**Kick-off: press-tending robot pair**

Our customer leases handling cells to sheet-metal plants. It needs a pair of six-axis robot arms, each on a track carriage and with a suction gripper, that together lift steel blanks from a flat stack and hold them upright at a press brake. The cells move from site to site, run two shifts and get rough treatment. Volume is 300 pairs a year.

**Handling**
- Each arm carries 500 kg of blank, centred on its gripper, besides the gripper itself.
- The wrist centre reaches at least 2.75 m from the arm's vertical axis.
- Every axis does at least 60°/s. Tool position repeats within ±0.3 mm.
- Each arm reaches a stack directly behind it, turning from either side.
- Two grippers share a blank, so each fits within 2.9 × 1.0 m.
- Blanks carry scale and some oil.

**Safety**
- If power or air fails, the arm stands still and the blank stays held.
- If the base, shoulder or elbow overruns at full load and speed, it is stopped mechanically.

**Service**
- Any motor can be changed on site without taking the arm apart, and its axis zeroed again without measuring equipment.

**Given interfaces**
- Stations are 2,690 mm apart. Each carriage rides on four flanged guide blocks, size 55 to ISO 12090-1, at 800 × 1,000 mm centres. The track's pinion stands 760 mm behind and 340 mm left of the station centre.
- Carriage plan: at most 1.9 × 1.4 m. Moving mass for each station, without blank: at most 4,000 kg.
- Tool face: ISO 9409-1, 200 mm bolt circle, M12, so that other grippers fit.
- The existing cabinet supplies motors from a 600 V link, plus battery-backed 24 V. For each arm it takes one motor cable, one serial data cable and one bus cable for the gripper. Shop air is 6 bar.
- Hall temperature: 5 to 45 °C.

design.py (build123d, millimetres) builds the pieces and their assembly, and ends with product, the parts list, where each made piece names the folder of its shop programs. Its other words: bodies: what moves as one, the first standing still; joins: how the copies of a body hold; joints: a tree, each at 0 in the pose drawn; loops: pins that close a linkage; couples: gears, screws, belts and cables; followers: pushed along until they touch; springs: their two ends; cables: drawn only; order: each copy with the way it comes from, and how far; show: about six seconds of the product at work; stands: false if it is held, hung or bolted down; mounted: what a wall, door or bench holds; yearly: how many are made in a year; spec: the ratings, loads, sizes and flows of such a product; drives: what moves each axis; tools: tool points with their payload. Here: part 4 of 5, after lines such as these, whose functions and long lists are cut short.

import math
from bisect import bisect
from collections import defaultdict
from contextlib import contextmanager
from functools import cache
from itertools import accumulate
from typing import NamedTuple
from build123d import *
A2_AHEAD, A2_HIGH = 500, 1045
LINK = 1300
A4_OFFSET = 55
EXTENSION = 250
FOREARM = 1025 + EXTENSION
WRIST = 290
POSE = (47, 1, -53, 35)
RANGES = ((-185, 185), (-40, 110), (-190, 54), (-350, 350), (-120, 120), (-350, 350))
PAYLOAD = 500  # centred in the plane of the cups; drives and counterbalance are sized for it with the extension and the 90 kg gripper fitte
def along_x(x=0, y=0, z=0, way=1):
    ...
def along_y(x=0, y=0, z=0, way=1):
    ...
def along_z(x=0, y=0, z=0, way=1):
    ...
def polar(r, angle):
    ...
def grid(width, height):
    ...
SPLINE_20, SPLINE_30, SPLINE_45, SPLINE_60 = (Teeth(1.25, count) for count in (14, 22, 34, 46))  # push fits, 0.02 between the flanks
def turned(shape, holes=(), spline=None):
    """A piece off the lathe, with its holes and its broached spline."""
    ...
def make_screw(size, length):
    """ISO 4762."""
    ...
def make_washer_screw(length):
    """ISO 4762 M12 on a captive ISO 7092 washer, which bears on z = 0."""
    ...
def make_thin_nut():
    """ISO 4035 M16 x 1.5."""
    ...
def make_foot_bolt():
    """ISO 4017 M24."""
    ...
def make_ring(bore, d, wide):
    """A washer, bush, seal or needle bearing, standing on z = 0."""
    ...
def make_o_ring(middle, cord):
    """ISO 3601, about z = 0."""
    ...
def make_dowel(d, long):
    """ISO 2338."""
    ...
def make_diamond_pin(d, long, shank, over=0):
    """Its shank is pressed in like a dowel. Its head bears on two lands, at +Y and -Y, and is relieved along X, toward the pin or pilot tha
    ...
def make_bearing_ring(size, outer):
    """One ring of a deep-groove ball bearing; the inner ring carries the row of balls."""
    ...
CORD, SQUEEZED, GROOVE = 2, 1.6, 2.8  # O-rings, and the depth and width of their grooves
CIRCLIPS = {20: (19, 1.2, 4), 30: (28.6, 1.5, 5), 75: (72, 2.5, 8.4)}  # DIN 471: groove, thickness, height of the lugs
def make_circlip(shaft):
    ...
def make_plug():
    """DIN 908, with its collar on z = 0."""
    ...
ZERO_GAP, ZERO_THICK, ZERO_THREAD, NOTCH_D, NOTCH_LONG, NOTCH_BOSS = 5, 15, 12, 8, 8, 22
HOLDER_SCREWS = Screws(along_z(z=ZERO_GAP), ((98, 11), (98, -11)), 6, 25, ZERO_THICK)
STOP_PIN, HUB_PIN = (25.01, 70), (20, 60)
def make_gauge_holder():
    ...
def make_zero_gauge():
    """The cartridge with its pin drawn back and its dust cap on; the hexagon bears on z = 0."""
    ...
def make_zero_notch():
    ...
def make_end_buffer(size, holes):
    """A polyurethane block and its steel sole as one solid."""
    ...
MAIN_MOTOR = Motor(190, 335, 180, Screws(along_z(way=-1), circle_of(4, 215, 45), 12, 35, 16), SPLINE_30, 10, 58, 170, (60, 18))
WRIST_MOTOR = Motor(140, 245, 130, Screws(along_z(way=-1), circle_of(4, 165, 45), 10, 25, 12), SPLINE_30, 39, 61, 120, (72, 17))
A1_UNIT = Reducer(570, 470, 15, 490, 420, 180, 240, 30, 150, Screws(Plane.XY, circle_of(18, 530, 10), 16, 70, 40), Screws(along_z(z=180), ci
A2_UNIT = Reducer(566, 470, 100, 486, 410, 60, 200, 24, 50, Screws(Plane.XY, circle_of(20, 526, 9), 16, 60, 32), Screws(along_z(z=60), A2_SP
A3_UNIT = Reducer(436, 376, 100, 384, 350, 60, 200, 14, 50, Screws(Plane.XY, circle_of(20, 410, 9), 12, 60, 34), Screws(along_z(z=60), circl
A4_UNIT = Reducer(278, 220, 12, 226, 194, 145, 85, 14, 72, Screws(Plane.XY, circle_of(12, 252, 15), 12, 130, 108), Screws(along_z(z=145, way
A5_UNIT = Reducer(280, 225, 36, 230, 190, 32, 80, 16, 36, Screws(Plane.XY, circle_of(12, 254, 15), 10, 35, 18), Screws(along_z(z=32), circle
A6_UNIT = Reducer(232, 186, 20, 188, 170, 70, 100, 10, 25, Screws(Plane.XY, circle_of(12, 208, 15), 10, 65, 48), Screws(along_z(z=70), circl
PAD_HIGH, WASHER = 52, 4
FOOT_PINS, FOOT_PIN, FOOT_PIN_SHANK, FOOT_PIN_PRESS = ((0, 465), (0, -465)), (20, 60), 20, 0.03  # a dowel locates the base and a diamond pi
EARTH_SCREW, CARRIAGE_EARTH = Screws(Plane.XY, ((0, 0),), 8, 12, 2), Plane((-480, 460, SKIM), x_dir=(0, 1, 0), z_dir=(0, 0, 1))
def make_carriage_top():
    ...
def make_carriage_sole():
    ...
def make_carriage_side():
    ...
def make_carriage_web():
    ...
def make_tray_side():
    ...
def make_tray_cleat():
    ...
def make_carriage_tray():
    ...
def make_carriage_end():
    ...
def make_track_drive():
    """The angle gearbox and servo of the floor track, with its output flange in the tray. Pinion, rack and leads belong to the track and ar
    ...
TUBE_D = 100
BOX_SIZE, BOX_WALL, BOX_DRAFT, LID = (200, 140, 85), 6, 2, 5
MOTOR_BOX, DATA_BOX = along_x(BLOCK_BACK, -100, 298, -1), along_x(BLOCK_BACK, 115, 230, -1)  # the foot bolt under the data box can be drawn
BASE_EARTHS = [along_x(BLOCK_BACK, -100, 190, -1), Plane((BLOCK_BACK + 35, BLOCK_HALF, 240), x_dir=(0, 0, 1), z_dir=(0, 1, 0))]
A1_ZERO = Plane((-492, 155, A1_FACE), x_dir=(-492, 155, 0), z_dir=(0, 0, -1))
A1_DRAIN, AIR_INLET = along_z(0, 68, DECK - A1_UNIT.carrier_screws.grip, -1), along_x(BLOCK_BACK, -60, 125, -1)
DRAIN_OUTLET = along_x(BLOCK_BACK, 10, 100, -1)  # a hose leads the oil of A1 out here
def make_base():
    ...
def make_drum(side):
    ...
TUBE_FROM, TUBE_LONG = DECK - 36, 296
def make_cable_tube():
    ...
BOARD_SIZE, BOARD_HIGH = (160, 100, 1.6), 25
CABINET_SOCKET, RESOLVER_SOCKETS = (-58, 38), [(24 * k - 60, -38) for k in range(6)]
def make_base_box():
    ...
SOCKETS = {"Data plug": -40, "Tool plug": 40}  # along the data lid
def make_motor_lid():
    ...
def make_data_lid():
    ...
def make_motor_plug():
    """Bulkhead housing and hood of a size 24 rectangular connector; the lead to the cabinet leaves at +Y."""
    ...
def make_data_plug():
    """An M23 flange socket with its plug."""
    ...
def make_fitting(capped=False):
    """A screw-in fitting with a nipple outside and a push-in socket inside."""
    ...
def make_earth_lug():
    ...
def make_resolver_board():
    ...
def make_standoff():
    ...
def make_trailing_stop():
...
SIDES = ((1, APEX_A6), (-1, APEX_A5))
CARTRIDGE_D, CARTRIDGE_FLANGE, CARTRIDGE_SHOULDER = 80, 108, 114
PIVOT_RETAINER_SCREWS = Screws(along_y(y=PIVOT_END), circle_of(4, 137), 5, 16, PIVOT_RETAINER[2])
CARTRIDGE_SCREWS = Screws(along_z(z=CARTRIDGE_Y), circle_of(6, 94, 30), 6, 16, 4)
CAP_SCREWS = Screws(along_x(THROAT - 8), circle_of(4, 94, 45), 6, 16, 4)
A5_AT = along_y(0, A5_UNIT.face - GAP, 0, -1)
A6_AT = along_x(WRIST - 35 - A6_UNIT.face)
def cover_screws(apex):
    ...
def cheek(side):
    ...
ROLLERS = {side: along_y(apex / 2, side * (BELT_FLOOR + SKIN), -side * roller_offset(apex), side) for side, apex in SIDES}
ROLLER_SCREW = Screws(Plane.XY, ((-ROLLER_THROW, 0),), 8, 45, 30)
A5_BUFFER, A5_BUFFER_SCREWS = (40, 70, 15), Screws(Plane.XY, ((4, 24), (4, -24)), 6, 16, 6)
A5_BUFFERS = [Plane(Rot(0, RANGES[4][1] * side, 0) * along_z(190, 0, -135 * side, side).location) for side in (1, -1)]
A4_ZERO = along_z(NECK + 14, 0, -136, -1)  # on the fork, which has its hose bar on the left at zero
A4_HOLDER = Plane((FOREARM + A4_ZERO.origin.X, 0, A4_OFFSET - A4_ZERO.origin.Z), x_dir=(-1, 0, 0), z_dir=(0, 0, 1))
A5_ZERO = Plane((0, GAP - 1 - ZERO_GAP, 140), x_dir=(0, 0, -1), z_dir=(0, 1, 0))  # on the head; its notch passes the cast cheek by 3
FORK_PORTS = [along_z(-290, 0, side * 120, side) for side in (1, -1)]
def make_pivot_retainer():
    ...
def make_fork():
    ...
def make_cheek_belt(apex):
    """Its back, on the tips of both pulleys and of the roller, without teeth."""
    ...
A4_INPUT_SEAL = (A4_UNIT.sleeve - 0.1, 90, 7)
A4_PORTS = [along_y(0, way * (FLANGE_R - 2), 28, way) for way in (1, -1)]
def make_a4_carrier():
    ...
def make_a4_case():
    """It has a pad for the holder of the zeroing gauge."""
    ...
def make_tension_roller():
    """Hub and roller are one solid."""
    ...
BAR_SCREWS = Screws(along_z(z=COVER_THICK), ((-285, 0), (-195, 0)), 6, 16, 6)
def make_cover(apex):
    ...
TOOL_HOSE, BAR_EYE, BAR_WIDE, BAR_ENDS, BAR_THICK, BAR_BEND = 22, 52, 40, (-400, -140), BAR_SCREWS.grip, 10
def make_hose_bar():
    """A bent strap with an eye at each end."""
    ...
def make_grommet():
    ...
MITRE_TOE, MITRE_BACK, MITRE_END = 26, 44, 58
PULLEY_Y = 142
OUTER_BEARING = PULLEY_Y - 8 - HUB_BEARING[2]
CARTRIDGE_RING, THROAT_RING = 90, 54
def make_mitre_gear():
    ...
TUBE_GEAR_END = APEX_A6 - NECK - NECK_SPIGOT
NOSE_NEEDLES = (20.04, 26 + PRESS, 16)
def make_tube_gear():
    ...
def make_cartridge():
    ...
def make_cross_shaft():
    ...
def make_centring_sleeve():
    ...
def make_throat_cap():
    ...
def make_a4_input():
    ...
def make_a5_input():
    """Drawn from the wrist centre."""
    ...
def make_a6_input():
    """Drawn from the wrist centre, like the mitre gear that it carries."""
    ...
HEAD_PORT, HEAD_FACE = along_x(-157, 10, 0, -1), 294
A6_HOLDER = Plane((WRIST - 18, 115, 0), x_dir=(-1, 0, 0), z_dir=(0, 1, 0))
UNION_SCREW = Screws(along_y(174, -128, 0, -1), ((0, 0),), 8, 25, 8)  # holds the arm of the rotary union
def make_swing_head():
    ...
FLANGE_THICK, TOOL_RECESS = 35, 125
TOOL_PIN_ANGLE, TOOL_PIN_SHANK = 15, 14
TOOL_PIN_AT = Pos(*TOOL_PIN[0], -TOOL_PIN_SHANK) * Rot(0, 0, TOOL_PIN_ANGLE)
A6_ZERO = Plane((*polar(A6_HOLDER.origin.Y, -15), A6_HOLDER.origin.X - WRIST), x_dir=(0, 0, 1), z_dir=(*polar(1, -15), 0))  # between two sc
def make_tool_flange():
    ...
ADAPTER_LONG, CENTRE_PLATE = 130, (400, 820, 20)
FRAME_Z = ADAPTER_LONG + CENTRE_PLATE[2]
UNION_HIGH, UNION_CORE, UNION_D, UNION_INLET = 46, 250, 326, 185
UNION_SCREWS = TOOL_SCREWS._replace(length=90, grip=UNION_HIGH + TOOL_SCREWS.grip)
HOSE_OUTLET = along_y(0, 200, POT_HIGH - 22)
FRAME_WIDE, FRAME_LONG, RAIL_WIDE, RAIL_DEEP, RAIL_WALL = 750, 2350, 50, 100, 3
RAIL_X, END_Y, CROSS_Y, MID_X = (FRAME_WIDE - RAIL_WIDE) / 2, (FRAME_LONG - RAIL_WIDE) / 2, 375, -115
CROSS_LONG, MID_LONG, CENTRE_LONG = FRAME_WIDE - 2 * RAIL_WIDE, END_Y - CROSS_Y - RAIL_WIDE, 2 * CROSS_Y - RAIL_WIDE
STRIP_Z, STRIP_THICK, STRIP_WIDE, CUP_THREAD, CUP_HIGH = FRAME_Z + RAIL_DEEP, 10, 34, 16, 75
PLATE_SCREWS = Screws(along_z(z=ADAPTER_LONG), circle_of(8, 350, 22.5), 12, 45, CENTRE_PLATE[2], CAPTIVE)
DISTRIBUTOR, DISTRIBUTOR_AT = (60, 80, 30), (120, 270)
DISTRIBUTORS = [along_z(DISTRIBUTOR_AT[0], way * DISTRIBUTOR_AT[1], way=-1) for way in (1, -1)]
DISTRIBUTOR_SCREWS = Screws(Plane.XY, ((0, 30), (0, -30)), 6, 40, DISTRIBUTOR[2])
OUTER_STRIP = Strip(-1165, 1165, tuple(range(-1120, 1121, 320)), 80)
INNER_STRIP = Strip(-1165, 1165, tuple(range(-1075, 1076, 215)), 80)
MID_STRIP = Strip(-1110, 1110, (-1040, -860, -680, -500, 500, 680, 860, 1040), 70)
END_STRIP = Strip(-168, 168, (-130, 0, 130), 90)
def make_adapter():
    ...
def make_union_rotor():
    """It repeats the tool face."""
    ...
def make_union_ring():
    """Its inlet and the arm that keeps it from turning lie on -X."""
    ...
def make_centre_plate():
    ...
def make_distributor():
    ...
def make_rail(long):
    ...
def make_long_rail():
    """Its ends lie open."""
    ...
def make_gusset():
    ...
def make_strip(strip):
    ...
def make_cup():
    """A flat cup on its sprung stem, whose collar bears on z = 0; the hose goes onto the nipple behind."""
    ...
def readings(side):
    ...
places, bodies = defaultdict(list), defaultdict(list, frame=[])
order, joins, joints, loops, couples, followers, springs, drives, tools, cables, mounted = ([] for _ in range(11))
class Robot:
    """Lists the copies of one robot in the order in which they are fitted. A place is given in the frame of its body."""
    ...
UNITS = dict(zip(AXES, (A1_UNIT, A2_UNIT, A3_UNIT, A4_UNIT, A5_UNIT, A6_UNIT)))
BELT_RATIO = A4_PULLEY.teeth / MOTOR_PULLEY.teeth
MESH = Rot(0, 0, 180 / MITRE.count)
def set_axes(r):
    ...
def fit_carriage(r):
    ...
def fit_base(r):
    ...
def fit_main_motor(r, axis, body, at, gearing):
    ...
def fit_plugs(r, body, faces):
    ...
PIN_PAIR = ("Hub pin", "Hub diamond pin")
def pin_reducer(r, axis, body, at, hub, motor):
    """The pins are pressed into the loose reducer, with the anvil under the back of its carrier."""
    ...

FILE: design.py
def fit_link_arm(r):
    reducer, gearing = pin_reducer(r, "A2", "column", A2_AT, A2_HUB, A2_MOTOR)
    r.step(reducer, "column", A2_AT, 120)
    r.screw("column", A2_UNIT.case_screws, A2_AT)
    fit_main_motor(r, "A2", "column", A2_MOTOR, gearing)
    fit_plugs(r, "column", COLUMN_PORTS)
    with r.group("link arm") as link:
        lower = r.put("Link arm", "link")
        for piece, (x, y) in zip(PIN_PAIR, SEAM_PINS):
            r.put(piece, "link", LINK_SEAM.location * Pos(x, y, -HUB_PIN[1] / 2), 35, press=lower)
        r.put("Link head", "link", travel=40)
        way_out = [r.way("link", move) for move in ((0, 0, SEAM_SCREWS.length + 2), (0, 5, 0), (0, 0, 280), (0, -260, 0))]  # through the upper opening
        r.steps.append({"put": [r.copy(SEAM_SCREWS.piece, "link", at) for at in SEAM_SCREWS.places()], "path": way_out})
    r.step(link, "link", A2_HUB, 100)
    r.screw("link", A2_UNIT.carrier_screws, A2_HUB)
    for face in STOP_FACES:
        r.put("Stop pin", "column", face.location * Pos(*BLOCK_PIN, -STOP_PIN[1] / 2), 40, press=r.last("Column"))
    for piece, body, faces, screws in (("A3 buffer", "link", A3_BUFFERS, A3_BUFFER_SCREW), ("Stop block", "column", STOP_FACES, BLOCK_SCREWS), ("Buffer", "link", BUFFER_FACES, BUFFER_SCREWS),
                                       ("Hose clamp", "column", [COLUMN_CLAMP], CLAMP_SCREW), ("Hose clamp", "link", LINK_CLAMPS, CLAMP_SCREW)):
        for face in faces:
            r.put(piece, body, face, 170 if faces is LINK_CLAMPS else 300 if faces is STOP_FACES else 60)
            r.screw(body, screws, face)


def fit_forearm(r):
    """The forearm with its four motors and the wrist's shafts, the counterweight, the valve block and the lamp."""
    a4_pulley, a6_pulley = along_x(A4_BELT_X, 0, A4_OFFSET, -1), along_x(A6_BELT_X - FOREARM, way=-1)
    reducer, gearing = pin_reducer(r, "A3", "arm", A3_AT, A3_HUB, A3_MOTOR)
    with r.group("forearm") as forearm:
        arm = r.put("Arm housing", "arm")
        r.put("Input seal", "arm", along_y(y=OIL_WALL - INPUT_SEAL[2] - 1), 190, press=arm)
        r.step(reducer, "arm", A3_AT, 120)
        r.screw("arm", A3_UNIT.case_screws, A3_AT)
        r.put("Stop pin", "arm", ELBOW_STOP_AT.offset(-STOP_PIN[1] / 2), 40, press=arm)
        r.put("Elbow stop", "arm", ELBOW_STOP_AT, 70)
        r.screw("arm", ELBOW_SCREWS, ELBOW_STOP_AT)
    r.step(forearm, "link", A3_HUB, -100)
    r.screw("link", A3_UNIT.carrier_screws, A3_HUB)
    fit_plugs(r, "arm", ARM_PORTS)
    with r.group("A4 pulley") as hub:
        wheels = {"A4": r.put("A4 pulley", "A4 shaft", a4_pulley)}
        rear = r.bearing("Rear bearing", A4_LINE.offset(BULKHEAD), 30, ("A4 shaft", wheels["A4"]), ("arm", None))
        r.clip(wheels["A4"], REAR_BEARING[0], "A4 shaft", A4_LINE.offset(BULKHEAD + REAR_BEARING[2]), 12)
    r.step(hub, "arm", A4_LINE, -130)
    joins.append([rear[1], arm, "press"])
    r.put("Bearing retainer", "arm", RETAINER_SCREWS.at, 100)
    r.screw("arm", RETAINER_SCREWS, travel=120)
    inner = r.bearing("Tube bearing", a6_pulley.offset(A6_PULLEY.hub[0][1]), 90, ("A6 tube", None), ("A4 shaft", wheels["A4"]))
    joins.append([inner[1], wheels["A4"], "glue"])
    wheels["A6"] = r.put("A6 pulley", "A6 tube", a6_pulley, 80, press=inner[0], glue=inner[0])
    motors = {}
    for axis, at, rim, hub_out, follows, more in (("A4", WRIST_MOTORS[0], A4_BELT_X - RIM, 1, "A4 shaft", {}), ("A6", WRIST_MOTORS[2], A6_BELT_X, -1, "A6 tube", {"with": r.name("A4")})):
        rotor, high = f"{axis} rotor", at.origin.Z
        with r.group(f"{axis} motor") as motor:
            motors[axis] = r.motor("Wrist", "arm", at, rotor, at)
            r.put("Motor slide", "arm", at, 120)
            r.screw("arm", WRIST_MOTOR.screws, at, WRIST_MOTOR.long + 30)
            pulley = r.put("Motor pulley", rotor, along_x(rim, 0, high, hub_out), 70 * hub_out)
            r.clip(motors[axis][1], WRIST_MOTOR.shaft, rotor, at.offset(WRIST_MOTOR.collar + WRIST_MOTOR.hub), 10)
        plane = Plane((rim + hub_out * (RIM - BELT_WIDE) / 2, 0, high), x_dir=(0, 0, A4_OFFSET - high), z_dir=(hub_out, 0, 0))
        r.couple(rotor, follows, [pulley, wheels[axis]], belt=r.laid("Motor belt", "arm", plane, "threaded"))
        r.step(motor, "arm", at, -120)
        r.screw("arm", SLIDE_SCREWS, at, WRIST_MOTOR.long + 50)
        r.drive(axis, motors[axis], UNITS[axis].ratio * BELT_RATIO, **more)
    rotor_at = along_x(ARM_BACK - FOREARM)
    r.drive("A5", r.motor("Wrist", "arm", WRIST_MOTORS[1], "A5 shaft", rotor_at, -120, "A5"), A5_UNIT.ratio, **{"with": r.name("A4")})
    r.screw("arm", WRIST_MOTOR.screws, WRIST_MOTORS[1], WRIST_MOTOR.long + 30)
    r.put("Wrist coupling", "A5 shaft", rotor_at, 900)
    for name, shaft, line, travel in (("A4 shaft", A4_SHAFT, A4_LINE, 800), ("A6 tube", A6_SHAFT, along_x(-FOREARM), 1100), ("A5 shaft", A5_SHAFT, along_x(-FOREARM), 1200)):
        with r.group(name) as pressed:
            middle = r.put(name, name, line.offset(shaft.start + shaft.hub + shaft.collar))
            for x in shaft.steadies:
                r.put("Steady", name, line.offset(x), shaft.start - x - 40, press=middle)
                r.put("Spring pin", name, along_y(x + STEADY_LONG / 2 - FOREARM, -SPRING_PIN[2] / 2), 35, press=middle)
            for at in (line.offset(shaft.start), line.offset(shaft.end).reverse()):
                r.put(f"{name} end", name, at, -SOCKET_DEEP - 5, press=middle)
        r.step(pressed, "arm", A4_LINE, travel)
    fit_main_motor(r, "A3", "arm", A3_MOTOR, gearing)
    r.put("Counterweight", "arm", travel=60, along=along_y())
    r.screw("arm", WEIGHT_SCREWS)
    r.put("Valve block", "arm", VALVE_PAD, 40)
    r.screw("arm", VALVE_SCREWS, VALVE_PAD)
    r.put("Lamp", "arm", LAMP_AT, 20)


def fit_pulley(r, shaft, body, at, housing):
    """The pulley at the outer end of a cross shaft, in its bearing; the two in the neck guide the belts."""
    rings = r.bearing("Hub bearing", at.offset(OUTER_BEARING), 20, (shaft, None), (body, housing))
    return r.put("Small pulley" if "neck" in shaft else "Open pulley", shaft, at.offset(PULLEY_Y).location * MESH, 70, press=rings[0])


def fit_cross_shaft(r, shaft, at, hub, pulley, reach):
    """The splined shaft goes through pulley and hub; `reach` is the way of its inner circlip."""
    rod = r.put("Cross shaft", shaft, at, 200, glue=[hub, pulley])
    r.clip(rod, 20, shaft, at * Pos(0, 0, PULLEY_Y + RIM), 10)
    r.clip(rod, 20, shaft, at * Pos(0, 0, MITRE_TOE - CIRCLIPS[20][1]), -reach)


def build_cartridge(r, shaft, body, at):
    spun = at.location * MESH
    with r.group(shaft) as group:
        housing = r.put("Cartridge", body, at)
        r.laid("Cartridge O-ring", body, at.offset(CARTRIDGE_RING + GROOVE / 2), "opened")
        inner = r.bearing("Hub bearing", at.offset(MITRE_BACK), -20, (shaft, None), (body, housing))
        gear = r.put("Mitre gear", shaft, spun, -20, press=inner[0])
        pulley = fit_pulley(r, shaft, body, at, housing)
        fit_cross_shaft(r, shaft, spun, gear, pulley, 10)
    return group, housing, gear, pulley


def fit_wrist(r):
    throat, nose = along_x(APEX_A5), along_x(APEX_A6, way=-1)
    necks = {"A6": along_y(APEX_A6), "A5": along_y(APEX_A5, way=-1)}
    cartridges = {axis: build_cartridge(r, f"{axis} neck shaft", "fork", at) for axis, at in necks.items()}
    cross, pivot, cross_gear, cross_pulley = build_cartridge(r, "A6 cross shaft", "head", along_y())
    with r.group("throat gear") as geared:
        throat_gear = r.put("Mitre gear", "A5 shaft", throat)
        rings = r.bearing("Hub bearing", throat.offset(MITRE_BACK), 20, ("A5 shaft", throat_gear), ("fork", None))
    with r.group("throat") as cap:
        joins.append([rings[1], r.put("Throat cap", "fork", throat), "glue"])
        r.step(geared, "fork", throat, -20)
        r.laid("Cartridge O-ring", "fork", throat.offset(THROAT_RING + GROOVE / 2), "opened")
    with r.group("tube gear") as hollow:
        tube_gear = r.put("Tube gear", "A6 tube", nose)
        r.put("Nose bearing", "A6 tube", nose.offset(MITRE_TOE), -30, press=tube_gear)
        neck = r.bearing("Neck bearing", nose.offset(TUBE_GEAR_END - NECK_BEARING[2]), 20, ("A6 tube", tube_gear), ("fork", None))
    with r.group("A6 reducer") as reducer:
        a6_gearing = r.reducer("A6", ("head", A6_AT), ("flange", along_z(z=A6_AT.origin.X - WRIST)), ("A6 input", along_x()))
        last_gear = r.put("Mitre gear", "A6 input", along_x(), -50)
        r.clip(a6_gearing[0], 20, "A6 input", along_x(MITRE_TOE - CIRCLIPS[20][1]), -10)
    a5_input = along_y(way=-1).location * MESH
    with r.group("A5 pulley") as sleeved:  # a split collar behind the pulley presses the sleeve into the fork
        sleeve = r.put("Centring sleeve", "fork", along_y(way=-1))
        a5_pulley = fit_pulley(r, "A5 input", "fork", along_y(way=-1), sleeve)
    with r.group("swing head") as head:
        r.put("Zero notch", "head", A5_ZERO, NOTCH_LONG + 2, press=r.put("Swing head", "head"))
        a5_gearing = r.reducer("A5", ("head", A5_AT), ("fork", A5_AT), ("A5 input", a5_input), 60)
        r.screw("head", A5_UNIT.case_screws, A5_AT)
        r.step(reducer, "head", A6_AT, 170)
        r.screw("head", A6_UNIT.case_screws, A6_AT)
        fit_plugs(r, "head", [HEAD_PORT])
    with r.group("fork") as hand:
        fork = r.put("Fork", "fork")
        r.step(cap, "fork", throat, 60)
        r.screw("fork", CAP_SCREWS)
        r.step(hollow, "fork", nose, 120)
        joins.append([neck[1], fork, "press"])
        for axis, at in necks.items():
            r.step(cartridges[axis][0], "fork", at, 190)
            r.screw("fork", CARTRIDGE_SCREWS, at)
        for at in A5_BUFFERS:
            r.put("A5 buffer", "fork", at, 30)
            r.screw("fork", A5_BUFFER_SCREWS, at)
        r.step(head, "fork", along_x(), 320)
        r.step(sleeved, "fork", along_y(way=-1), 100)
        joins.append([sleeve, fork, "press"])
        r.screw("fork", A5_UNIT.carrier_screws, A5_AT)
        fit_cross_shaft(r, "A5 input", a5_input, a5_gearing[0], a5_pulley, 230)
        r.step(cross, "head", along_y(), 190)
        r.screw("head", CARTRIDGE_SCREWS, along_y())
        r.bearing("Pivot bearing", along_y(y=CARTRIDGE_SHOULDER), 80, ("head", pivot), ("fork", fork))
        r.put("Pivot retainer", "fork", PIVOT_RETAINER_SCREWS.at, 60)
        r.screw("fork", PIVOT_RETAINER_SCREWS, travel=70)
        for axis, (side, apex), shaft, pulley in (("A6", SIDES[0], "A6 cross shaft", cross_pulley), ("A5", SIDES[1], "A5 input", a5_pulley)):
            belt = r.laid(f"{axis} cheek belt", "fork", necks[axis].offset(PULLEY_Y + (RIM - BELT_WIDE) / 2), "threaded")
            r.couple(f"{axis} neck shaft", shaft, [cartridges[axis][3], pulley], belt=belt)
            r.put("Tension roller", "fork", ROLLERS[side], 50)
            r.screw("fork", ROLLER_SCREW, ROLLERS[side])
            r.put(f"{axis} cover", "fork", cheek(side), 20)
            r.screw("fork", cover_screws(apex), cheek(side))
        r.put("Hose bar", "fork", cheek(-1).offset(COVER_THICK), 20)
        r.screw("fork", BAR_SCREWS, cheek(-1))
        for x in (BAR_ENDS[0], BAR_ENDS[1] - BAR_THICK):
            r.laid("Grommet", "fork", along_x(x, -CHEEK - COVER_THICK - BAR_EYE), "opened")
        fit_plugs(r, "fork", FORK_PORTS)
    case_at = A4_LINE.offset(ARM_FRONT + EXTENSION)
    with r.group("wrist") as wrist:
        r.put("Extension", "arm", A4_LINE.offset(ARM_FRONT))
        a4_gearing = r.reducer("A4", ("arm", case_at), ("fork", A4_AT), ("A4 shaft", case_at), 40)
        r.screw("arm", A4_UNIT.case_screws, case_at)
        fit_plugs(r, "arm", [case_at.location * port.location for port in A4_PORTS])
        r.step(hand, "fork", A4_AT, 30)
        r.screw("fork", A4_UNIT.carrier_screws, A4_AT)
    r.step(wrist, "arm", A4_LINE, 640)
    r.from_the_side(EXTENSION_SCREWS.piece, "arm", EXTENSION_SCREWS, EXTENSION_SCREWS.length + 2)
    with r.group("tool flange") as flange:
        r.put("Tool pin", "flange", TOOL_PIN_AT, 20, press=r.put("Tool flange", "flange", along_z(z=-FLANGE_THICK)))
    r.step(flange, "flange", Plane.XY, 20)
    r.screw("flange", A6_UNIT.carrier_screws, along_z(z=A6_AT.origin.X - WRIST))
    for axis, shaft, gearing in (("A4", "A4 shaft", a4_gearing), ("A5", "A5 input", a5_gearing), ("A6", "A6 input", a6_gearing)):
        r.couple(shaft, axis, gearing, ratio=UNITS[axis].ratio, unit=True)
    r.couple("A5 shaft", "A5 neck shaft", [throat_gear, cartridges["A5"][2]], ratio=-1)
    r.couple("A6 cross shaft", "A6 input", [cross_gear, last_gear], ratio=-1)
    r.couple("A6 tube", "A6 neck shaft", [tube_gear, cartridges["A6"][2]], ratio=-1)


def eye_distance(lean):
    eye = (Pos(A2_AHEAD, 0, A2_HIGH) * Rot(0, lean, 0) * Pos(ROD_EYE_AT[0], 0, ROD_EYE_AT[1])).position
    return math.dist((eye.X, eye.Z), PIVOT)


def fit_eye(r, eye, wide, nipple, body, centre, *spacers):
    """eye: its body and its copy. The inner ring and the spacers belong to the body that holds the pin."""
    faces = [along_y(centre[0], ROD_Y + way * EYE_BEARING[2] / 2, centre[1], way) for way in (1, -1)]
    r.bearing("Eye bearing", faces[0].reverse(), wide, (body, None), eye)
    for piece, face in zip(spacers, faces):
        r.put(piece, body, face, wide / 2)
    r.put("Grease nipple", eye[0], Plane.XZ.offset(-wide / 2).location * nipple.location, 12)


def fit_counterbalance(r):
    now, lengths = eye_distance(POSE[1]), [eye_distance(lean) for lean in range(RANGES[1][0], RANGES[1][1] + 1)]
    r.joint("counterbalance pivot", "column", along_y(PIVOT[0], ROD_Y, PIVOT[1]), "barrel")
    r.joint("counterbalance stroke", "barrel", along_x(), "rod", "slide", range=[math.floor(min(lengths) - now), math.ceil(max(lengths) - now)])
    loops.append({"between": [r.name("rod"), r.name("link")], "at": r.point("rod", (0, 0, 0)), "axis": r.way("rod", (0, 1, 0))})
    gland_at, manifold_at = along_x(MANIFOLD_TO), along_x(MANIFOLD_FROM)
    with r.group("piston") as piston:
        r.put("Piston", "rod", along_x(PISTON_AT))
        r.laid("Piston O-ring", "rod", along_x(PISTON_AT + PISTON_RING + GROOVE / 2), "opened")
        r.laid("Piston seal", "rod", along_x(PISTON_AT + PISTON.outside[3][1] + 0.1), "opened")
        for _, z, _ in PISTON.outside[1::4]:
            r.laid("Piston guide ring", "rod", along_x(PISTON_AT + z + 0.1), "wound")
    with r.group("gland") as gland:
        r.put("Gland", "barrel", gland_at)
        r.laid("Rod seal", "barrel", gland_at.offset(GLAND.bore[3][1] + 0.1), "opened")
        for _, z, _ in GLAND.bore[1::4]:
            r.laid("Rod guide ring", "barrel", gland_at.offset(z + 0.1), "wound")
        r.laid("Gland seal", "barrel", gland_at.offset(GLAND.outside[1][1] + 0.1), "opened")
    with r.group("piston rod") as plunger:
        r.put("Piston rod", "rod", along_x(PISTON_AT + PISTON_LONG))
        r.step(gland, "barrel", gland_at, -ROD_LONG)
        r.step(piston, "barrel", gland_at, -30)
        r.screw("rod", PISTON_SCREW)
    with r.group("counterbalance") as cylinder:
        barrel = r.put("Barrel", "barrel", along_x(TUBE_START))
        back = r.put("Barrel eye", "barrel", Plane.XZ.offset(-BARREL_EYE_WIDE / 2), -20, along=gland_at, weld=barrel)
        r.put("Manifold", "barrel", manifold_at, 20, weld=barrel)
        fit_eye(r, ("barrel", back), BARREL_EYE_WIDE, BARREL_EYE_NIPPLE, "column", PIVOT, "Pivot spacer", "Pivot spacer")
        r.put("Breather", "barrel", along_x(TUBE_START).location * BREATHER_AT.location, 12)
        r.step(plunger, "barrel", gland_at, 480)
        r.screw("barrel", GLAND_SCREWS, gland_at)
        start = MANIFOLD_TO + GLAND_SCREWS.grip
        springs.append({"copy": r.put("Bellows", "barrel", along_x(start), 160), "from": [r.name("barrel"), r.point("barrel", (start, 0, 0))],
                        "to": [r.name("rod"), r.point("rod", (-ROD_NECK, 0, 0))]})
        r.put("Rod stud", "rod", along_x(-ROD_NECK - STUD[1] / 2), 50)
        front = r.put("Rod eye", "rod", Plane.XZ.offset(-ROD_EYE_WIDE / 2), 50, along=gland_at)
        fit_eye(r, ("rod", front), ROD_EYE_WIDE, ROD_EYE_NIPPLE, "link", ROD_EYE_AT, "Eye spacer")
        r.several("Accumulator", "barrel", [along_x(MANIFOLD_FROM, y, VESSEL_Z, -1) for y in (VESSEL_Y, -VESSEL_Y)], 25)
        fit_plugs(r, "barrel", [manifold_at.location * MANIFOLD_PORTS[1].location])
        r.put("Pressure switch", "barrel", manifold_at.location * MANIFOLD_PORTS[2].location, 20)
        r.put("Bursting disc", "barrel", manifold_at.location * MANIFOLD_PORTS[0].location, 20)
        r.put("Gauge", "barrel", manifold_at.location * GAUGE_PORT.location, 20)
    r.step(cylinder, "barrel", Plane((0, 0, 0), z_dir=(-2, 0, 1)), 170)
    order[-1]["turn"] = {"at": r.point("rod", (0, 0, 0)), "axis": r.way("rod", (0, 1, 0)), "angle": 10}
    r.put("Eye sleeve", "link", along_y(ROD_EYE_AT[0], CAP_FACE, ROD_EYE_AT[1]), -SLEEVE_LONG - 5)
    for body, casting, pin, long, cap, (x, z), face in (("column", "Column", "Rear pin", REAR_PIN_LONG, "Rear pin cap", PIVOT, ROD_Y - BARREL_EYE_WIDE / 2 - 1),
                                                        ("link", "Link arm", "Pivot pin", PIN_LONG, "Pin cap", ROD_EYE_AT, CAP_FACE)):
        at = along_y(x, face, z, -1)
        r.put(pin, body, at.offset(-long), long + 10, press=r.last(casting))
        r.put(cap, body, at, 20)
        r.screw(body, CAP_SCREW, at)
    r.screw("column", LOCK_SCREW)
    # The keeper screw comes down between the manifold and the rear stop block.
    order.append({"put": [r.copy("Keeper screw", "link", KEEPER_AT)], "path": [r.way("link", KEEPER_WAY * 140), [0, 0, 600]]})


def fit_gauges(r):
    for body, piece, zero in (("column", "Column", A1_ZERO), ("link", "Link arm", A2_ZERO), ("arm", "Arm housing", A3_ZERO), ("fork", "Fork", A4_ZERO), ("flange", "Tool flange", A6_ZERO)):
        r.put("Zero notch", body, zero, NOTCH_LONG + 2, press=r.last(piece))
    holders = (("column", A2_HOLDER), ("arm", A4_HOLDER), ("head", A6_HOLDER))
    for body, at in holders:
        r.put("Gauge holder", body, at.offset(ZERO_GAP), 20)
        r.screw(body, HOLDER_SCREWS, at)
    for body, at in (*holders, ("base", A1_ZERO), ("link", A3_EAR), ("fork", A5_ZERO)):
        r.put("Zero gauge", body, at.offset(ZERO_GAP + ZERO_THICK), 450 if at is A3_EAR else ZERO_THICK + 3)

STRIPS = [("Outer strip", OUTER_STRIP, Pos(RAIL_X, 0, STRIP_Z) * Rot(0, 0, -90)), ("Inner strip", INNER_STRIP, Pos(-RAIL_X, 0, STRIP_Z) * Rot(0, 0, -90)),
          ("Middle strip", MID_STRIP, Pos(MID_X, 0, STRIP_Z) * Rot(0, 0, -90)),
          *(("End strip", END_STRIP, Pos(-150, way * END_Y, STRIP_Z) * Rot(0, 0, 90 - 90 * way)) for way in (1, -1))]


def fit_gripper(r):
    middle = FRAME_Z + RAIL_DEEP / 2
    lengthwise = lambda x, y: Plane((x, y, middle), x_dir=(1, 0, 0), z_dir=(0, -1, 0))
    with r.group("suction frame") as frame:
        weld = lambda piece, at, *others, travel=120: r.put(piece, "flange", at, travel, along=Plane.XY, weld=others)
        deck = r.put("Centre plate", "flange", along_z(z=ADAPTER_LONG))
        inner = [weld("Cross rail", along_x(-CROSS_LONG / 2, way * CROSS_Y, middle), deck) for way in (1, -1)]
        centre = weld("Centre rail", lengthwise(MID_X, CENTRE_LONG / 2), deck, *inner)
        sides = [weld("Long rail", lengthwise(way * RAIL_X, FRAME_LONG / 2), *inner) for way in (1, -1)]
        ends = [weld("Cross rail", along_x(-CROSS_LONG / 2, way * END_Y, middle), *sides) for way in (1, -1)]
        middles = [weld("Middle rail", lengthwise(MID_X, (way * (END_Y + CROSS_Y) + MID_LONG) / 2), inner[k], ends[k]) for k, way in enumerate((1, -1))]
        for k, (x, y) in enumerate(grid(CROSS_LONG, 2 * END_Y - RAIL_WIDE)):
            weld("Gusset", Pos(x, y, FRAME_Z) * Rot(0, 0, 180 + 90 * k), sides[x < 0], ends[y < 0], travel=-20)
        # Each strip is stitch-welded along both edges to every rail under it.
        for (piece, _, at), rails in zip(STRIPS, (sides[:1], sides[1:], [centre, *inner, *middles], ends[:1], ends[1:])):
            weld(piece, at, *rails)
        ears = [at * Pos(x, strip.reach) for _, strip, at in STRIPS for x in strip.cups]
        r.several("Suction cup", "flange", [ear * Pos(0, 0, STRIP_THICK) for ear in ears], 50)
        r.several("Cup nut", "flange", [ear * Pos(0, 0, -8) for ear in ears], -160)
    with r.group("union") as pinned:
        union = [r.copy("Union rotor", "flange"), r.copy("Union ring", "head", along_x(WRIST))]
        r.step(union, "flange", Plane.XY, 0)
        r.put("Tool pin", "flange", Pos(0, 0, UNION_HIGH) * TOOL_PIN_AT, 20, press=union[0])
    r.step(pinned, "flange", Plane.XY, 140)
    r.screw("head", UNION_SCREW)
    r.put("Adapter", "flange", along_z(z=UNION_HIGH), 30)
    r.screw("flange", UNION_SCREWS)
    r.step(frame, "flange", Plane.XY, 30)
    r.screw("flange", PLATE_SCREWS)
    for at in DISTRIBUTORS:
        r.put("Distributor", "flange", at.offset(-ADAPTER_LONG), 20)
        r.screw("flange", DISTRIBUTOR_SCREWS, at.offset(-ADAPTER_LONG))
    tools.append({"on": r.last("Tool flange"), "at": r.point("flange", (0, 0, STRIP_Z + STRIP_THICK + CUP_HIGH)), "payload_kg": PAYLOAD})


# ---------------------------------------------------------------- harness

UP, AHEAD, BACK, LEFT = (0, 0, 1), (1, 0, 0), (-1, 0, 0), (0, 1, 0)
MAIN_POWER, WRIST_POWER, RESOLVER, AIR, EARTH, BOARD_LEAD, BUS_LEAD = 19, 14, 8, 8, 7, 3, 5
BLUE, GREEN, NIPPLE_Z, TUBES_Z = "#2f55d0 plastic", "#9ab520 plastic", STRIP_Z + STRIP_THICK - 40, ADAPTER_LONG - 12
LEAD_PITCH, LEADS_FROM = 32, (76, 2)  # in the motor box and the data box: side by side, and above the floor
BLOCK_X, BLOCK_Z = VALVE_PAD.origin.X, VALVE_PAD.origin.Z + 72
HOSE_LONG, WOUND_R = 1400, 220  # from the valve block to the bar; wound tight at the end of A4's range it needs 1275


def lay_cables(r):
    def cable(d, *stations, finish="black rubber"):
        cables.append({"d": d, "finish": finish, "through": [[r.name(body), r.point(body, point), r.way(body, Vector(way).normalized())] for body, point, way in stations]})

    def plug(body, motor, at, k):
        return body, at.from_local_coords(motor.plug(k)), at.y_dir

    def through_a1(k, box_y, box_z, x, y):
        """From the motor box (0) or the data box (1) into the pedestal, and up the cable tube at x, y."""
        box, foot = (MOTOR_BOX, DATA_BOX)[k].origin, (Rot(0, 0, turn) * Pos(x, y)).position
        return [("base", (box.X - LEADS_FROM[k], box.Y + box_y, box.Z + box_z), AHEAD), ("base", (-250, box.Y * 0.6 + box_y, (200, 150)[k] + box_z), (1, -box.Y / 500, (-0.75, -0.2)[k])),
                ("base", (foot.X - 110, (box.Y * 0.6 + box_y) * 0.25 + foot.Y * 0.75, (155, 145)[k]), (1, -box.Y / 350, 0.1)),
                ("base", (foot.X, foot.Y, TUBE_FROM - 20), UP), ("column", (x, y, ROOF), UP)]

    def inside(box, *stations):
        return [("base", box.from_local_coords(point), box.from_local_coords(way) - box.origin) for point, way in stations]

    # Each resolver lead leaves its socket, turns down round the board's edge, and joins the harness in the window.
    top, down, edge = BOX_WALL + BOARD_HIGH + 9, (0, 0, -1), -BOARD_SIZE[1] / 2 - 6
    for (x, y), end in zip(RESOLVER_SOCKETS, ((-LEAD_PITCH, 0), (LEAD_PITCH, 0), (-9, -6), (-3, -6), (3, -6), (9, -6))):
        cable(BOARD_LEAD, *inside(DATA_BOX, ((x, y, top), UP), ((x, (y + edge) / 2, top + (y - edge) / 2), (0, -1, 0)), ((x, edge, top), down), ((x, edge, 30), down),
                                  ((x, edge + 14, 16), LEFT), ((*end, LEADS_FROM[1]), down)))
    (x, y), (data, tool), pins = CABINET_SOCKET, SOCKETS.values(), BOX_SIZE[2] - 7
    cable(BOARD_LEAD, *inside(DATA_BOX, ((x, y, top), UP), (((x + data) / 2, y / 2, top + 19), (data - x, -y, 0)), ((data, 0, pins), UP)))
    # The gripper's bus and supply pass the board's other edge, and enter the second hose.
    cable(BUS_LEAD, *inside(DATA_BOX, ((tool, 0, pins), down), ((tool, 26, 57), LEFT), ((tool, -edge, 33), down), ((tool / 2, 30, 17), (-1, -1, -0.1)), ((0, 8, LEADS_FROM[1]), down)))
    lug = (-33, 0, 4.5)
    cable(EARTH, *inside(BASE_EARTHS[0], (lug, BACK), ((-85, -15, 40), (-0.3, -0.2, 1))), *inside(MOTOR_BOX, ((-95, 75, 120), (0, -1, 0.7)), ((-58, 20, 150), AHEAD)), finish=GREEN)
    cable(EARTH, *inside(BASE_EARTHS[1], (lug, BACK), ((-140, -55, 90), (-1, -0.5, 1.3))), *inside(CARRIAGE_EARTH, (lug, AHEAD)), finish=GREEN)

    box = DATA_BOX.origin
    cable(10, ("base", AIR_INLET.offset(-30).origin, AHEAD), ("base", (-330, -5, 140), (0.6, 1, 0.1)), ("base", (-250, box.Y * 0.6 - HOSE / 2, 150), AHEAD), finish=BLUE)
    cable(10, ("base", A1_DRAIN.offset(30).origin, down), ("base", (-45, 105, 165), (-0.8, 0.3, -1)), ("base", (-280, 112, 112), BACK), ("base", (-350, 60, 102), (-0.4, -1, 0)),
          ("base", DRAIN_OUTLET.offset(-30).origin, BACK))

    turn, _, _, roll, *_ = readings(r.side)
    clamp, (lower, upper) = COLUMN_CLAMP.offset(CLAMP_HIGH / 2).origin, (face.offset(CLAMP_HIGH / 2).origin for face in LINK_CLAMPS)
    for k, way in enumerate((1, -1)):
        side, high = way * CLAMP_PITCH / 2, 690 + way * 24
        bend = (side - clamp.Y - 108) / 2
        cable(HOSE, *through_a1(k, 0, 0, 21 * way, -10), ("column", (-150, -104, high + 70), (-1, -0.2, -0.05)), ("column", (-315, -108, high), (-1, 0, -0.2)),
              ("column", (-315 - bend, -108 - bend, (high + clamp.Z) / 2), (0, -1, -0.25)), ("column", (-315, clamp.Y - side, clamp.Z + 15), (1, 0, -0.1)), ("column", (clamp.X, clamp.Y - side, clamp.Z), AHEAD),
              ("link", (side - 55, lower.Y - 25, -110), (0.5, -0.1, 1)), ("link", (side, lower.Y, lower.Z), UP), ("link", (side, upper.Y, upper.Z), UP),
              ("link", (side + 10, -485, LINK + 130), (0, -0.1, 1)), ("arm", (BLOCK_X + 19 * way, -75, BLOCK_Z), LEFT))
    # The lead of the pressure switch passes outside the accumulators, and enters the second hose behind the column's clamp
    cable(BUS_LEAD, ("barrel", (MANIFOLD_FROM + GALLERY, -105 - SWITCH_LONG, VESSEL_Z), (0, -1, 0)), ("barrel", (440, -205, 90), (-1, 0, -0.5)),
          ("barrel", (190, -110, -30), (-0.5, 0.2, -1)), ("column", (-200, clamp.Y + CLAMP_PITCH / 2, clamp.Z + 5), down))
    for k, (d, thinner) in enumerate(((MAIN_POWER, WRIST_POWER), (RESOLVER, RESOLVER))):
        first, second = (through_a1(k, way * LEAD_PITCH, 0, way * (10, 26)[k], (32, 22)[k]) for way in (-1, 1))
        mouth = plug("column", MAIN_MOTOR, A1_MOTOR, k)
        cable(d, *first, ("column", (-25, 0, 780 + 30 * k), (0, -0.4, 1)), ("column", (-170, -105, mouth[1].Z), BACK), mouth)
        cable(d, *second, ("column", (110, 115, 1000 + 20 * k), (1, 0.3, 0.9)), ("column", (250, 130, A2_HIGH + 10 + 20 * k), AHEAD),
              ("column", (345 - 20 * k, 260 + 20 * k, 990), (0, 1, -0.5)), plug("column", MAIN_MOTOR, A2_MOTOR, k))
        mouth = plug("arm", MAIN_MOTOR, A3_MOTOR, k)
        cable(d, ("arm", (BLOCK_X + 20 * k - 10, 155, BLOCK_Z), LEFT), ("arm", (220, 240 + 30 * k, 40), (-0.3, 0.3, -1)), ("arm", (-45, mouth[1].Y, -235), BACK),
              ("arm", (-105, mouth[1].Y, -175), UP), mouth)
        for n, motor in enumerate(WRIST_MOTORS):
            mouth, y = plug("arm", WRIST_MOTOR, motor, k), -128 - 17 * n
            cable(thinner, ("arm", (BLOCK_X - 39, -20 - 20 * n, BLOCK_Z + 20 * k), BACK), ("arm", (-60, y, 275 + 20 * k), BACK),
                  ("arm", (mouth[1].X + 80, y, mouth[1].Z + 90 + 12 * k), (-1, 0, (0.1, -0.6, -1)[n])), mouth)
    cable(6, ("arm", (BLOCK_X - 39, 10, BLOCK_Z), BACK), ("arm", LAMP_AT.origin + (16, 0, 5), BACK))

    # The tool hose holds the six 6 mm suction lines. It winds round the forearm to the bar on the wrist, and what A4 doesn't need of it lies in a flat loop beside the valves
    sweep, bar, start = roll - 90, -CHEEK - COVER_THICK - BAR_EYE, BLOCK_X + 39
    loop = (HOSE_LONG - math.hypot(FOREARM + BAR_ENDS[0] - start, WOUND_R * math.radians(sweep))) / math.tau
    stored = [("arm", (start + TOOL_HOSE + loop + x, loop + y, BLOCK_Z + 6 * k), (-y, x, 4)) for k in range(5) for x, y in [polar(loop, 90 * k - 90)]]
    wound = [("arm", (x, y, A4_OFFSET + z), (280, -z * math.radians(sweep), y * math.radians(sweep)))
             for x, part in ((580, 0.25), (650, 0.5), (720, 0.75)) for y, z in [polar(WOUND_R, 90 + sweep * part)]]
    inlet = WRIST + UNION_HIGH / 2
    cable(TOOL_HOSE, ("arm", (start, 0, BLOCK_Z), AHEAD), *stored, *wound, ("fork", (BAR_ENDS[0], bar, 0), AHEAD), ("fork", (BAR_ENDS[1], bar, 0), AHEAD),
          ("head", (inlet - 130, bar - 70, 0), AHEAD), ("head", (inlet, -UNION_INLET, 0), LEFT))
    outlet = HOSE_OUTLET.origin + (0, 0, UNION_HIGH)
    cable(TOOL_HOSE, ("flange", (0, -10, UNION_HIGH - 10), UP), ("flange", (0, 65, outlet.Z), LEFT), ("flange", outlet - (0, 10, 0), LEFT),
          ("flange", (DISTRIBUTOR_AT[0] - DISTRIBUTOR[0] / 2, DISTRIBUTOR_AT[1] - 8, outlet.Z + 4), AHEAD))

    def tube(*stations, d=AIR):
        cable(d, *(("flange", (x, y, TUBES_Z), (*way, 0)) for x, y, way in stations), finish=BLUE)

    # Each distributor feeds three groups: its half of the outer row, of the inner row, and of the middle row with the end row. Tees lead up to the cups.
    rows = [[(at * Pos(x, strip.reach)).position for x in strip.cups] for _, strip, at in STRIPS]
    for cup in (cup for row in rows for cup in row):
        cable(AIR, ("flange", (cup.X, cup.Y, TUBES_Z), UP), ("flange", (cup.X, cup.Y, NIPPLE_Z), UP), finish=BLUE)
    (x, y), (half, long) = DISTRIBUTOR_AT, (size / 2 for size in DISTRIBUTOR[:2])
    tube((x + half, y - 22, (1, 0)), (235, 150, (0, -1)), (235, -150, (0, -1)), (x + half, 22 - y, (-1, 0)), d=15)
    for way, last in zip((1, -1), rows[3:]):
        for out, row in zip((1, -1), rows):
            ys = [cup.Y for cup in row if (cup.Y > -1) == (way > 0)]
            tube((x + out * half, way * (y + 10), (out, 0)), (row[0].X, way * (y + 10), (out, 0)))
            tube((row[0].X, min(ys), (0, 1)), (row[0].X, max(ys), (0, 1)))
        middle = rows[2][0].X
        tube((x, way * (y + long), (0, way)), ((x + middle) / 2, way * 395, (-1, way * 0.4)), (middle, way * 480, (0, way)), (middle, last[0].Y, (0, way)))
        tube(*((cup.X, cup.Y, (way, 0)) for cup in last))
    for y in (73, 109, 145):  # from the valves back into the block
        cable(AIR, ("arm", (BLOCK_X - 45, y, BLOCK_Z + 53), BACK), ("arm", (BLOCK_X - 130, y + 20, BLOCK_Z + 5), (0, 0, -1)), ("arm", (BLOCK_X - 39, y, BLOCK_Z - 30), AHEAD), finish=BLUE)


SIDES_OF_CELL = ("left", "right")
for robot in map(Robot, SIDES_OF_CELL):
    for stage in (set_axes, fit_carriage, fit_base, fit_link_arm, fit_forearm, fit_wrist, fit_counterbalance, fit_gauges, fit_gripper, lay_cables):
        stage(robot)


def copies(piece, shape):
    return [at * shape for at in places[piece]]


if __name__ == "__main__":
    assembly = Compound(children=[
        *copies("Carriage top", make_carriage_top()),  # Carriage top
        *copies("Carriage web", make_carriage_web()),  # Carriage web
        *copies("Carriage tray", make_carriage_tray()),  # Carriage tray
        *copies("Carriage end", make_carriage_end()),  # Carriage end
        *copies("Carriage side", make_carriage_side()),  # Carriage side
        *copies("Carriage sole", make_carriage_sole()),  # Carriage sole
        *copies("Tray side", make_tray_side()),  # Tray side
        *copies("Tray cleat", make_tray_cleat()),  # Tray cleat
        *copies("Track drive", make_track_drive()),  # Track drive
        *copies("Foot pin", make_dowel(*FOOT_PIN)),  # Foot pin
        *copies("Foot diamond pin", make_diamond_pin(*FOOT_PIN, FOOT_PIN_SHANK, FOOT_PIN_PRESS)),  # Foot diamond pin
        *copies("A1 reducer input", make_a1_input()),  # A1 reducer input
        *copies("A1 reducer carrier", A1_UNIT.output(sealed=True)),  # A1 reducer carrier
        *copies("A1 reducer case", A1_UNIT.case()),  # A1 reducer case
        *copies("A1 main bearing", A1_UNIT.bearing()),  # A1 main bearing
        *copies("A1 reducer seal", A1_UNIT.seal()),  # A1 reducer seal
        *copies("A1 reducer O-ring", A1_UNIT.o_ring()),  # A1 reducer O-ring
        *copies("Spigot O-ring", A1_UNIT.spigot_ring()),  # Spigot O-ring
        *copies("Centre gear", make_centre_gear()),  # Centre gear
        *copies("Main motor stator", MAIN_MOTOR.stator()),  # Main motor stator
        *copies("Main motor housing", MAIN_MOTOR.housing()),  # Main motor housing
        *copies("Main motor brake", MAIN_MOTOR.brake()),  # Main motor brake
        *copies("Main motor resolver", MAIN_MOTOR.resolver()),  # Main motor resolver
        *copies("Main motor bearing", MAIN_MOTOR.bearing()),  # Main motor bearing
        *copies("Main motor O-ring", MAIN_MOTOR.o_ring()),  # Main motor O-ring
        *copies("Main motor rotor", MAIN_MOTOR.rotor()),  # Main motor rotor
        *copies("A1 pinion", make_pinion()),  # A1 pinion
        *copies("Circlip 30", make_circlip(30)),  # Circlip 30
        *copies("Column", make_column()),  # Column
        *copies("Tube seal", make_ring(*TUBE_SEAL)),  # Tube seal
        *copies("Cable tube", make_cable_tube()),  # Cable tube
        *copies("Tube O-ring", make_o_ring(TUBE_D - 2 * SQUEEZED + CORD, CORD)),  # Tube O-ring
        *copies("Base", make_base()),  # Base
        *copies("Oil plug", make_plug()),  # Oil plug
        *copies("Left drum half", make_drum(1)),  # Left drum half
        *copies("Right drum half", make_drum(-1)),  # Right drum half
        *copies("Foot washer", make_ring(25, 44, WASHER)),  # Foot washer
        *copies("Foot bolt", make_foot_bolt()),  # Foot bolt
        *copies("Trailing stop", make_trailing_stop()),  # Trailing stop
        *copies("Stop sleeve", make_stop_sleeve()),  # Stop sleeve
        *copies("Air coupling", make_fitting()),  # Air coupling
        *copies("Drain nipple", make_fitting()),  # Drain nipple
        *copies("Drain valve", make_fitting(capped=True)),  # Drain valve
        *copies("A1 buffer", make_crush_box()),  # A1 buffer
        *copies("Earth lug", make_earth_lug()),  # Earth lug
        *copies("Base box", make_base_box()),  # Base box
        *copies("Motor lid", make_motor_lid()),  # Motor lid
        *copies("Motor plug", make_motor_plug()),  # Motor plug
        *copies("Standoff", make_standoff()),  # Standoff
        *copies("Resolver board", make_resolver_board()),  # Resolver board
        *copies("Data lid", make_data_lid()),  # Data lid
        *copies("Data plug", make_data_plug()),  # Data plug
        *copies("Tool plug", make_data_plug()),  # Tool plug
        *copies("A2 reducer input", make_main_input()),  # A2 reducer input
        *copies("A2 reducer carrier", A2_UNIT.output(hollow=False, pins=HUB_PINS)),  # A2 reducer carrier
        *copies("A2 reducer case", A2_UNIT.case(FLANGE_LOCK_HOLES)),  # A2 reducer case
        *copies("A2 main bearing", A2_UNIT.bearing()),  # A2 main bearing
        *copies("A2 reducer seal", A2_UNIT.seal()),  # A2 reducer seal
        *copies("A2 reducer O-ring", A2_UNIT.o_ring()),  # A2 reducer O-ring
        *copies("Input shaft", make_input_shaft()),  # Input shaft
        *copies("Main coupling", make_main_coupling()),  # Main coupling
        *copies("Link arm", make_link_arm()),  # Link arm
        *copies("Link head", make_link_head()),  # Link head
        *copies("Stop block", make_stop_block()),  # Stop block
        *copies("Buffer", make_buffer()),  # Buffer
        *copies("Stop pin", make_dowel(*STOP_PIN)),  # Stop pin
        *copies("Hub pin", make_dowel(*HUB_PIN)),  # Hub pin
        *copies("Hub diamond pin", make_diamond_pin(*HUB_PIN, HUB_PIN[1] / 2)),  # Hub diamond pin
        *copies("Elbow stop", make_elbow_stop()),  # Elbow stop
        *copies("A3 buffer", make_end_buffer(A3_BUFFER, A3_BUFFER_SCREW.through(A3_BUFFER[2] - A3_BUFFER_SCREW.grip))),  # A3 buffer
        *copies("A5 buffer", make_end_buffer(A5_BUFFER, A5_BUFFER_SCREWS.through(A5_BUFFER[2] - A5_BUFFER_SCREWS.grip))),  # A5 buffer
        *copies("Gauge holder", make_gauge_holder()),  # Gauge holder
        *copies("Zero gauge", make_zero_gauge()),  # Zero gauge
        *copies("Zero notch", make_zero_notch()),  # Zero notch
        *copies("Hose clamp", make_hose_clamp()),  # Hose clamp
        *copies("Arm housing", make_arm()),  # Arm housing
        *copies("Input seal", make_ring(*INPUT_SEAL)),  # Input seal
        *copies("A3 reducer input", make_main_input()),  # A3 reducer input
        *copies("A3 reducer carrier", A3_UNIT.output(hollow=False, pins=HUB_PINS)),  # A3 reducer carrier
        *copies("A3 reducer case", A3_UNIT.case()),  # A3 reducer case
        *copies("A3 main bearing", A3_UNIT.bearing()),  # A3 main bearing
        *copies("A3 reducer seal", A3_UNIT.seal()),  # A3 reducer seal
        *copies("A3 reducer O-ring", A3_UNIT.o_ring()),  # A3 reducer O-ring
        *copies("Rear bearing inner", make_bearing_ring(REAR_BEARING, False)),  # Rear bearing inner
        *copies("Rear bearing outer", make_bearing_ring(REAR_BEARING, True)),  # Rear bearing outer
        *copies("A4 pulley", make_pulley(A4_PULLEY)),  # A4 pulley
        *copies("Circlip 75", make_circlip(75)),  # Circlip 75
        *copies("Bearing retainer", make_bearing_retainer()),  # Bearing retainer
        *copies("Tube bearing inner", make_bearing_ring(TUBE_BEARING, False)),  # Tube bearing inner
        *copies("Tube bearing outer", make_bearing_ring(TUBE_BEARING, True)),  # Tube bearing outer
        *copies("A6 pulley", make_pulley(A6_PULLEY)),  # A6 pulley
        *copies("Wrist motor stator", WRIST_MOTOR.stator()),  # Wrist motor stator
        *copies("Wrist motor housing", WRIST_MOTOR.housing()),  # Wrist motor housing
        *copies("Wrist motor brake", WRIST_MOTOR.brake()),  # Wrist motor brake
        *copies("Wrist motor resolver", WRIST_MOTOR.resolver()),  # Wrist motor resolver
        *copies("Wrist motor bearing", WRIST_MOTOR.bearing()),  # Wrist motor bearing
        *copies("Wrist motor O-ring", WRIST_MOTOR.o_ring()),  # Wrist motor O-ring
        *copies("Wrist motor rotor", WRIST_MOTOR.rotor()),  # Wrist motor rotor
        *copies("A5 motor rotor", WRIST_MOTOR.rotor(SPLINE_20)),  # A5 motor rotor
        *copies("Motor slide", make_motor_slide()),  # Motor slide
        *copies("Motor pulley", make_pulley(MOTOR_PULLEY)),  # Motor pulley
        *copies("Small pulley", make_pulley(SMALL_PULLEY)),  # Small pulley
        *copies("Circlip 20", make_circlip(20)),  # Circlip 20
        *copies("Motor belt", make_belt(MOTOR_PULLEY, A4_PULLEY, MOTOR_PITCH)),  # Motor belt
        *copies("Wrist coupling", make_wrist_coupling()),  # Wrist coupling
        *copies("A4 shaft", make_shaft(A4_SHAFT)),  # A4 shaft
        *copies("A4 shaft end", make_shaft_end(A4_SHAFT)),  # A4 shaft end
        *copies("A6 tube", make_shaft(A6_SHAFT)),  # A6 tube
        *copies("A6 tube end", make_shaft_end(A6_SHAFT)),  # A6 tube end
        *copies("A5 shaft", make_shaft(A5_SHAFT)),  # A5 shaft
        *copies("A5 shaft end", make_shaft_end(A5_SHAFT)),  # A5 shaft end
        *copies("Steady", make_steady()),  # Steady
        *copies("Spring pin", make_ring(*SPRING_PIN)),  # Spring pin
        *copies("Counterweight", make_counterweight()),  # Counterweight
        *copies("Valve block", make_valve_block()),  # Valve block
        *copies("Lamp", make_lamp()),  # Lamp
        *copies("Cartridge", make_cartridge()),  # Cartridge
        *copies("Cartridge O-ring", make_o_ring(CARTRIDGE_D - 2 * SQUEEZED + CORD, CORD)),  # Cartridge O-ring
        *copies("Hub bearing inner", make_bearing_ring(HUB_BEARING, False)),  # Hub bearing inner
        *copies("Hub bearing outer", make_bearing_ring(HUB_BEARING, True)),  # Hub bearing outer
        *copies("Mitre gear", make_mitre_gear()),  # Mitre gear
        *copies("Cross shaft", make_cross_shaft()),  # Cross shaft
        *copies("Open pulley", make_pulley(OPEN_PULLEY)),  # Open pulley
        *copies("Throat cap", make_throat_cap()),  # Throat cap
        *copies("Tube gear", make_tube_gear()),  # Tube gear
        *copies("Nose bearing", make_ring(*NOSE_NEEDLES)),  # Nose bearing
        *copies("Neck bearing inner", make_bearing_ring(NECK_BEARING, False)),  # Neck bearing inner
        *copies("Neck bearing outer", make_bearing_ring(NECK_BEARING, True)),  # Neck bearing outer
        *copies("A6 reducer input", make_a6_input()),  # A6 reducer input
        *copies("A6 reducer carrier", A6_UNIT.output(hollow=False, neck=90)),  # A6 reducer carrier
        *copies("A6 reducer case", A6_UNIT.case()),  # A6 reducer case
        *copies("A6 main bearing", A6_UNIT.bearing()),  # A6 main bearing
        *copies("A6 reducer seal", A6_UNIT.seal()),  # A6 reducer seal
        *copies("A6 reducer O-ring", A6_UNIT.o_ring()),  # A6 reducer O-ring
        *copies("Swing head", make_swing_head()),  # Swing head
        *copies("A5 reducer input", make_a5_input()),  # A5 reducer input
        *copies("A5 reducer carrier", A5_UNIT.output(-8)),  # A5 reducer carrier
        *copies("A5 reducer case", A5_UNIT.case()),  # A5 reducer case
        *copies("A5 main bearing", A5_UNIT.bearing()),  # A5 main bearing
        *copies("A5 reducer seal", A5_UNIT.seal()),  # A5 reducer seal
        *copies("A5 reducer O-ring", A5_UNIT.o_ring()),  # A5 reducer O-ring
        *copies("Fork", make_fork()),  # Fork
        *copies("Centring sleeve", make_centring_sleeve()),  # Centring sleeve
        *copies("Washer screw M12x45", make_washer_screw(45)),  # Washer screw M12x45
        *copies("Washer screw M12x90", make_washer_screw(90)),  # Washer screw M12x90
        *copies("Pivot bearing inner", make_bearing_ring(PIVOT_BEARING, False)),  # Pivot bearing inner
        *copies("Pivot bearing outer", make_bearing_ring(PIVOT_BEARING, True)),  # Pivot bearing outer
        *copies("Pivot retainer", make_pivot_retainer()),  # Pivot retainer
        *copies("A6 cheek belt", make_cheek_belt(APEX_A6)),  # A6 cheek belt
        *copies("Tension roller", make_tension_roller()),  # Tension roller
        *copies("A6 cover", make_cover(APEX_A6)),  # A6 cover
        *copies("A5 cheek belt", make_cheek_belt(APEX_A5)),  # A5 cheek belt
        *copies("A5 cover", make_cover(APEX_A5)),  # A5 cover
        *copies("Hose bar", make_hose_bar()),  # Hose bar
        *copies("Grommet", make_grommet()),  # Grommet
        *copies("Extension", make_extension()),  # Extension
        *copies("A4 reducer input", make_a4_input()),  # A4 reducer input
        *copies("A4 reducer carrier", make_a4_carrier()),  # A4 reducer carrier
        *copies("A4 input seal", make_ring(*A4_INPUT_SEAL)),  # A4 input seal
        *copies("A4 reducer case", make_a4_case()),  # A4 reducer case
        *copies("A4 main bearing", A4_UNIT.bearing()),  # A4 main bearing
        *copies("A4 reducer seal", A4_UNIT.seal()),  # A4 reducer seal
        *copies("A4 reducer O-ring", A4_UNIT.o_ring()),  # A4 reducer O-ring
        *copies("Tool flange", make_tool_flange()),  # Tool flange
        *copies("Piston rod", make_piston_rod()),  # Piston rod
        *copies("Piston", make_piston()),  # Piston
        *copies("Piston O-ring", make_o_ring(PISTON_GROOVE - CORD, CORD)),  # Piston O-ring
        *copies("Piston seal", make_ring(*PISTON_SEAL)),  # Piston seal
        *copies("Gland", make_gland()),  # Gland
        *copies("Rod seal", make_ring(*ROD_SEAL)),  # Rod seal
        *copies("Gland seal", make_ring(*GLAND_SEAL)),  # Gland seal
        *copies("Barrel", make_barrel()),  # Barrel
        *copies("Barrel eye", make_barrel_eye()),  # Barrel eye
        *copies("Manifold", make_manifold()),  # Manifold
        *copies("Piston guide ring", make_ring(*PISTON_GUIDE)),  # Piston guide ring
        *copies("Rod guide ring", make_ring(*ROD_GUIDE)),  # Rod guide ring
        *copies("Breather", make_breather()),  # Breather
        *copies("Bursting disc", make_bursting_disc()),  # Bursting disc
        *copies("Bellows", make_bellows(eye_distance(POSE[1]) - ROD_NECK - MANIFOLD_TO - GLAND_SCREWS.grip)),  # Bellows
        *copies("Rod stud", make_ring(0, *STUD)),  # Rod stud
        *copies("Rod eye", make_rod_eye()),  # Rod eye
        *copies("Eye bearing inner", make_bearing_ring(EYE_BEARING, False)),  # Eye bearing inner
        *copies("Eye bearing outer", make_bearing_ring(EYE_BEARING, True)),  # Eye bearing outer
        *copies("Pivot spacer", turned(spacer(BARREL_EYE_WIDE))),  # Pivot spacer
        *copies("Eye spacer", turned(spacer(ROD_EYE_WIDE))),  # Eye spacer
        *copies("Eye sleeve", turned(EYE_SLEEVE)),  # Eye sleeve
        *copies("Grease nipple", make_nipple()),  # Grease nipple
        *copies("Accumulator", make_accumulator()),  # Accumulator
        *copies("Gauge", make_gauge()),  # Gauge
        *copies("Pressure switch", make_pressure_switch()),  # Pressure switch
        *copies("Pivot pin", make_pivot_pin(PIN)),  # Pivot pin
        *copies("Keeper screw", make_keeper_screw()),  # Keeper screw

        *copies("Rear pin", make_pivot_pin(REAR_PIN)),  # Rear pin
        *copies("Rear pin cap", make_pin_cap()),  # Rear pin cap
        *copies("Pin cap", make_pin_cap()),  # Pin cap
        *copies("Centre plate", make_centre_plate()),  # Centre plate
        *copies("Cross rail", make_rail(CROSS_LONG)),  # Cross rail
        *copies("Centre rail", make_rail(CENTRE_LONG)),  # Centre rail
        *copies("Long rail", make_long_rail()),  # Long rail
        *copies("Middle rail", make_rail(MID_LONG)),  # Middle rail
        *copies("Gusset", make_gusset()),  # Gusset
        *copies("Outer strip", make_strip(OUTER_STRIP)),  # Outer strip
        *copies("Inner strip", make_strip(INNER_STRIP)),  # Inner strip
        *copies("Middle strip", make_strip(MID_STRIP)),  # Middle strip
        *copies("End strip", make_strip(END_STRIP)),  # End strip
        *copies("Suction cup", make_cup()),  # Suction cup
        *copies("Cup nut", make_thin_nut()),  # Cup nut
        *copies("Tool pin", make_diamond_pin(12, 30, TOOL_PIN_SHANK)),  # Tool pin
        *copies("Union rotor", make_union_rotor()),  # Union rotor
        *copies("Union ring", make_union_ring()),  # Union ring
        *copies("Adapter", make_adapter()),  # Adapter
        *copies("Distributor", make_distributor()),  # Distributor
        *copies("Screw M3x8", make_screw(3, 8)),  # Screw M3x8
        *copies("Screw M4x8", make_screw(4, 8)),  # Screw M4x8
        *copies("Screw M4x10", make_screw(4, 10)),  # Screw M4x10
        *copies("Screw M5x16", make_screw(5, 16)),  # Screw M5x16
        *copies("Screw M6x12", make_screw(6, 12)),  # Screw M6x12
        *copies("Screw M6x16", make_screw(6, 16)),  # Screw M6x16
        *copies("Screw M6x20", make_screw(6, 20)),  # Screw M6x20
        *copies("Screw M6x25", make_screw(6, 25)),  # Screw M6x25
        *copies("Screw M6x40", make_screw(6, 40)),  # Screw M6x40
        *copies("Screw M8x12", make_screw(8, 12)),  # Screw M8x12
        *copies("Screw M8x25", make_screw(8, 25)),  # Screw M8x25
        *copies("Screw M8x30", make_screw(8, 30)),  # Screw M8x30
        *copies("Screw M8x45", make_screw(8, 45)),  # Screw M8x45
        *copies("Screw M8x60", make_screw(8, 60)),  # Screw M8x60
        *copies("Screw M8x65", make_screw(8, 65)),  # Screw M8x65
        *copies("Screw M10x25", make_screw(10, 25)),  # Screw M10x25
        *copies("Screw M10x30", make_screw(10, 30)),  # Screw M10x30
        *copies("Screw M10x35", make_screw(10, 35)),  # Screw M10x35
        *copies("Screw M10x40", make_screw(10, 40)),  # Screw M10x40
        *copies("Screw M10x65", make_screw(10, 65)),  # Screw M10x65
        *copies("Screw M12x30", make_screw(12, 30)),  # Screw M12x30
        *copies("Screw M12x35", make_screw(12, 35)),  # Screw M12x35
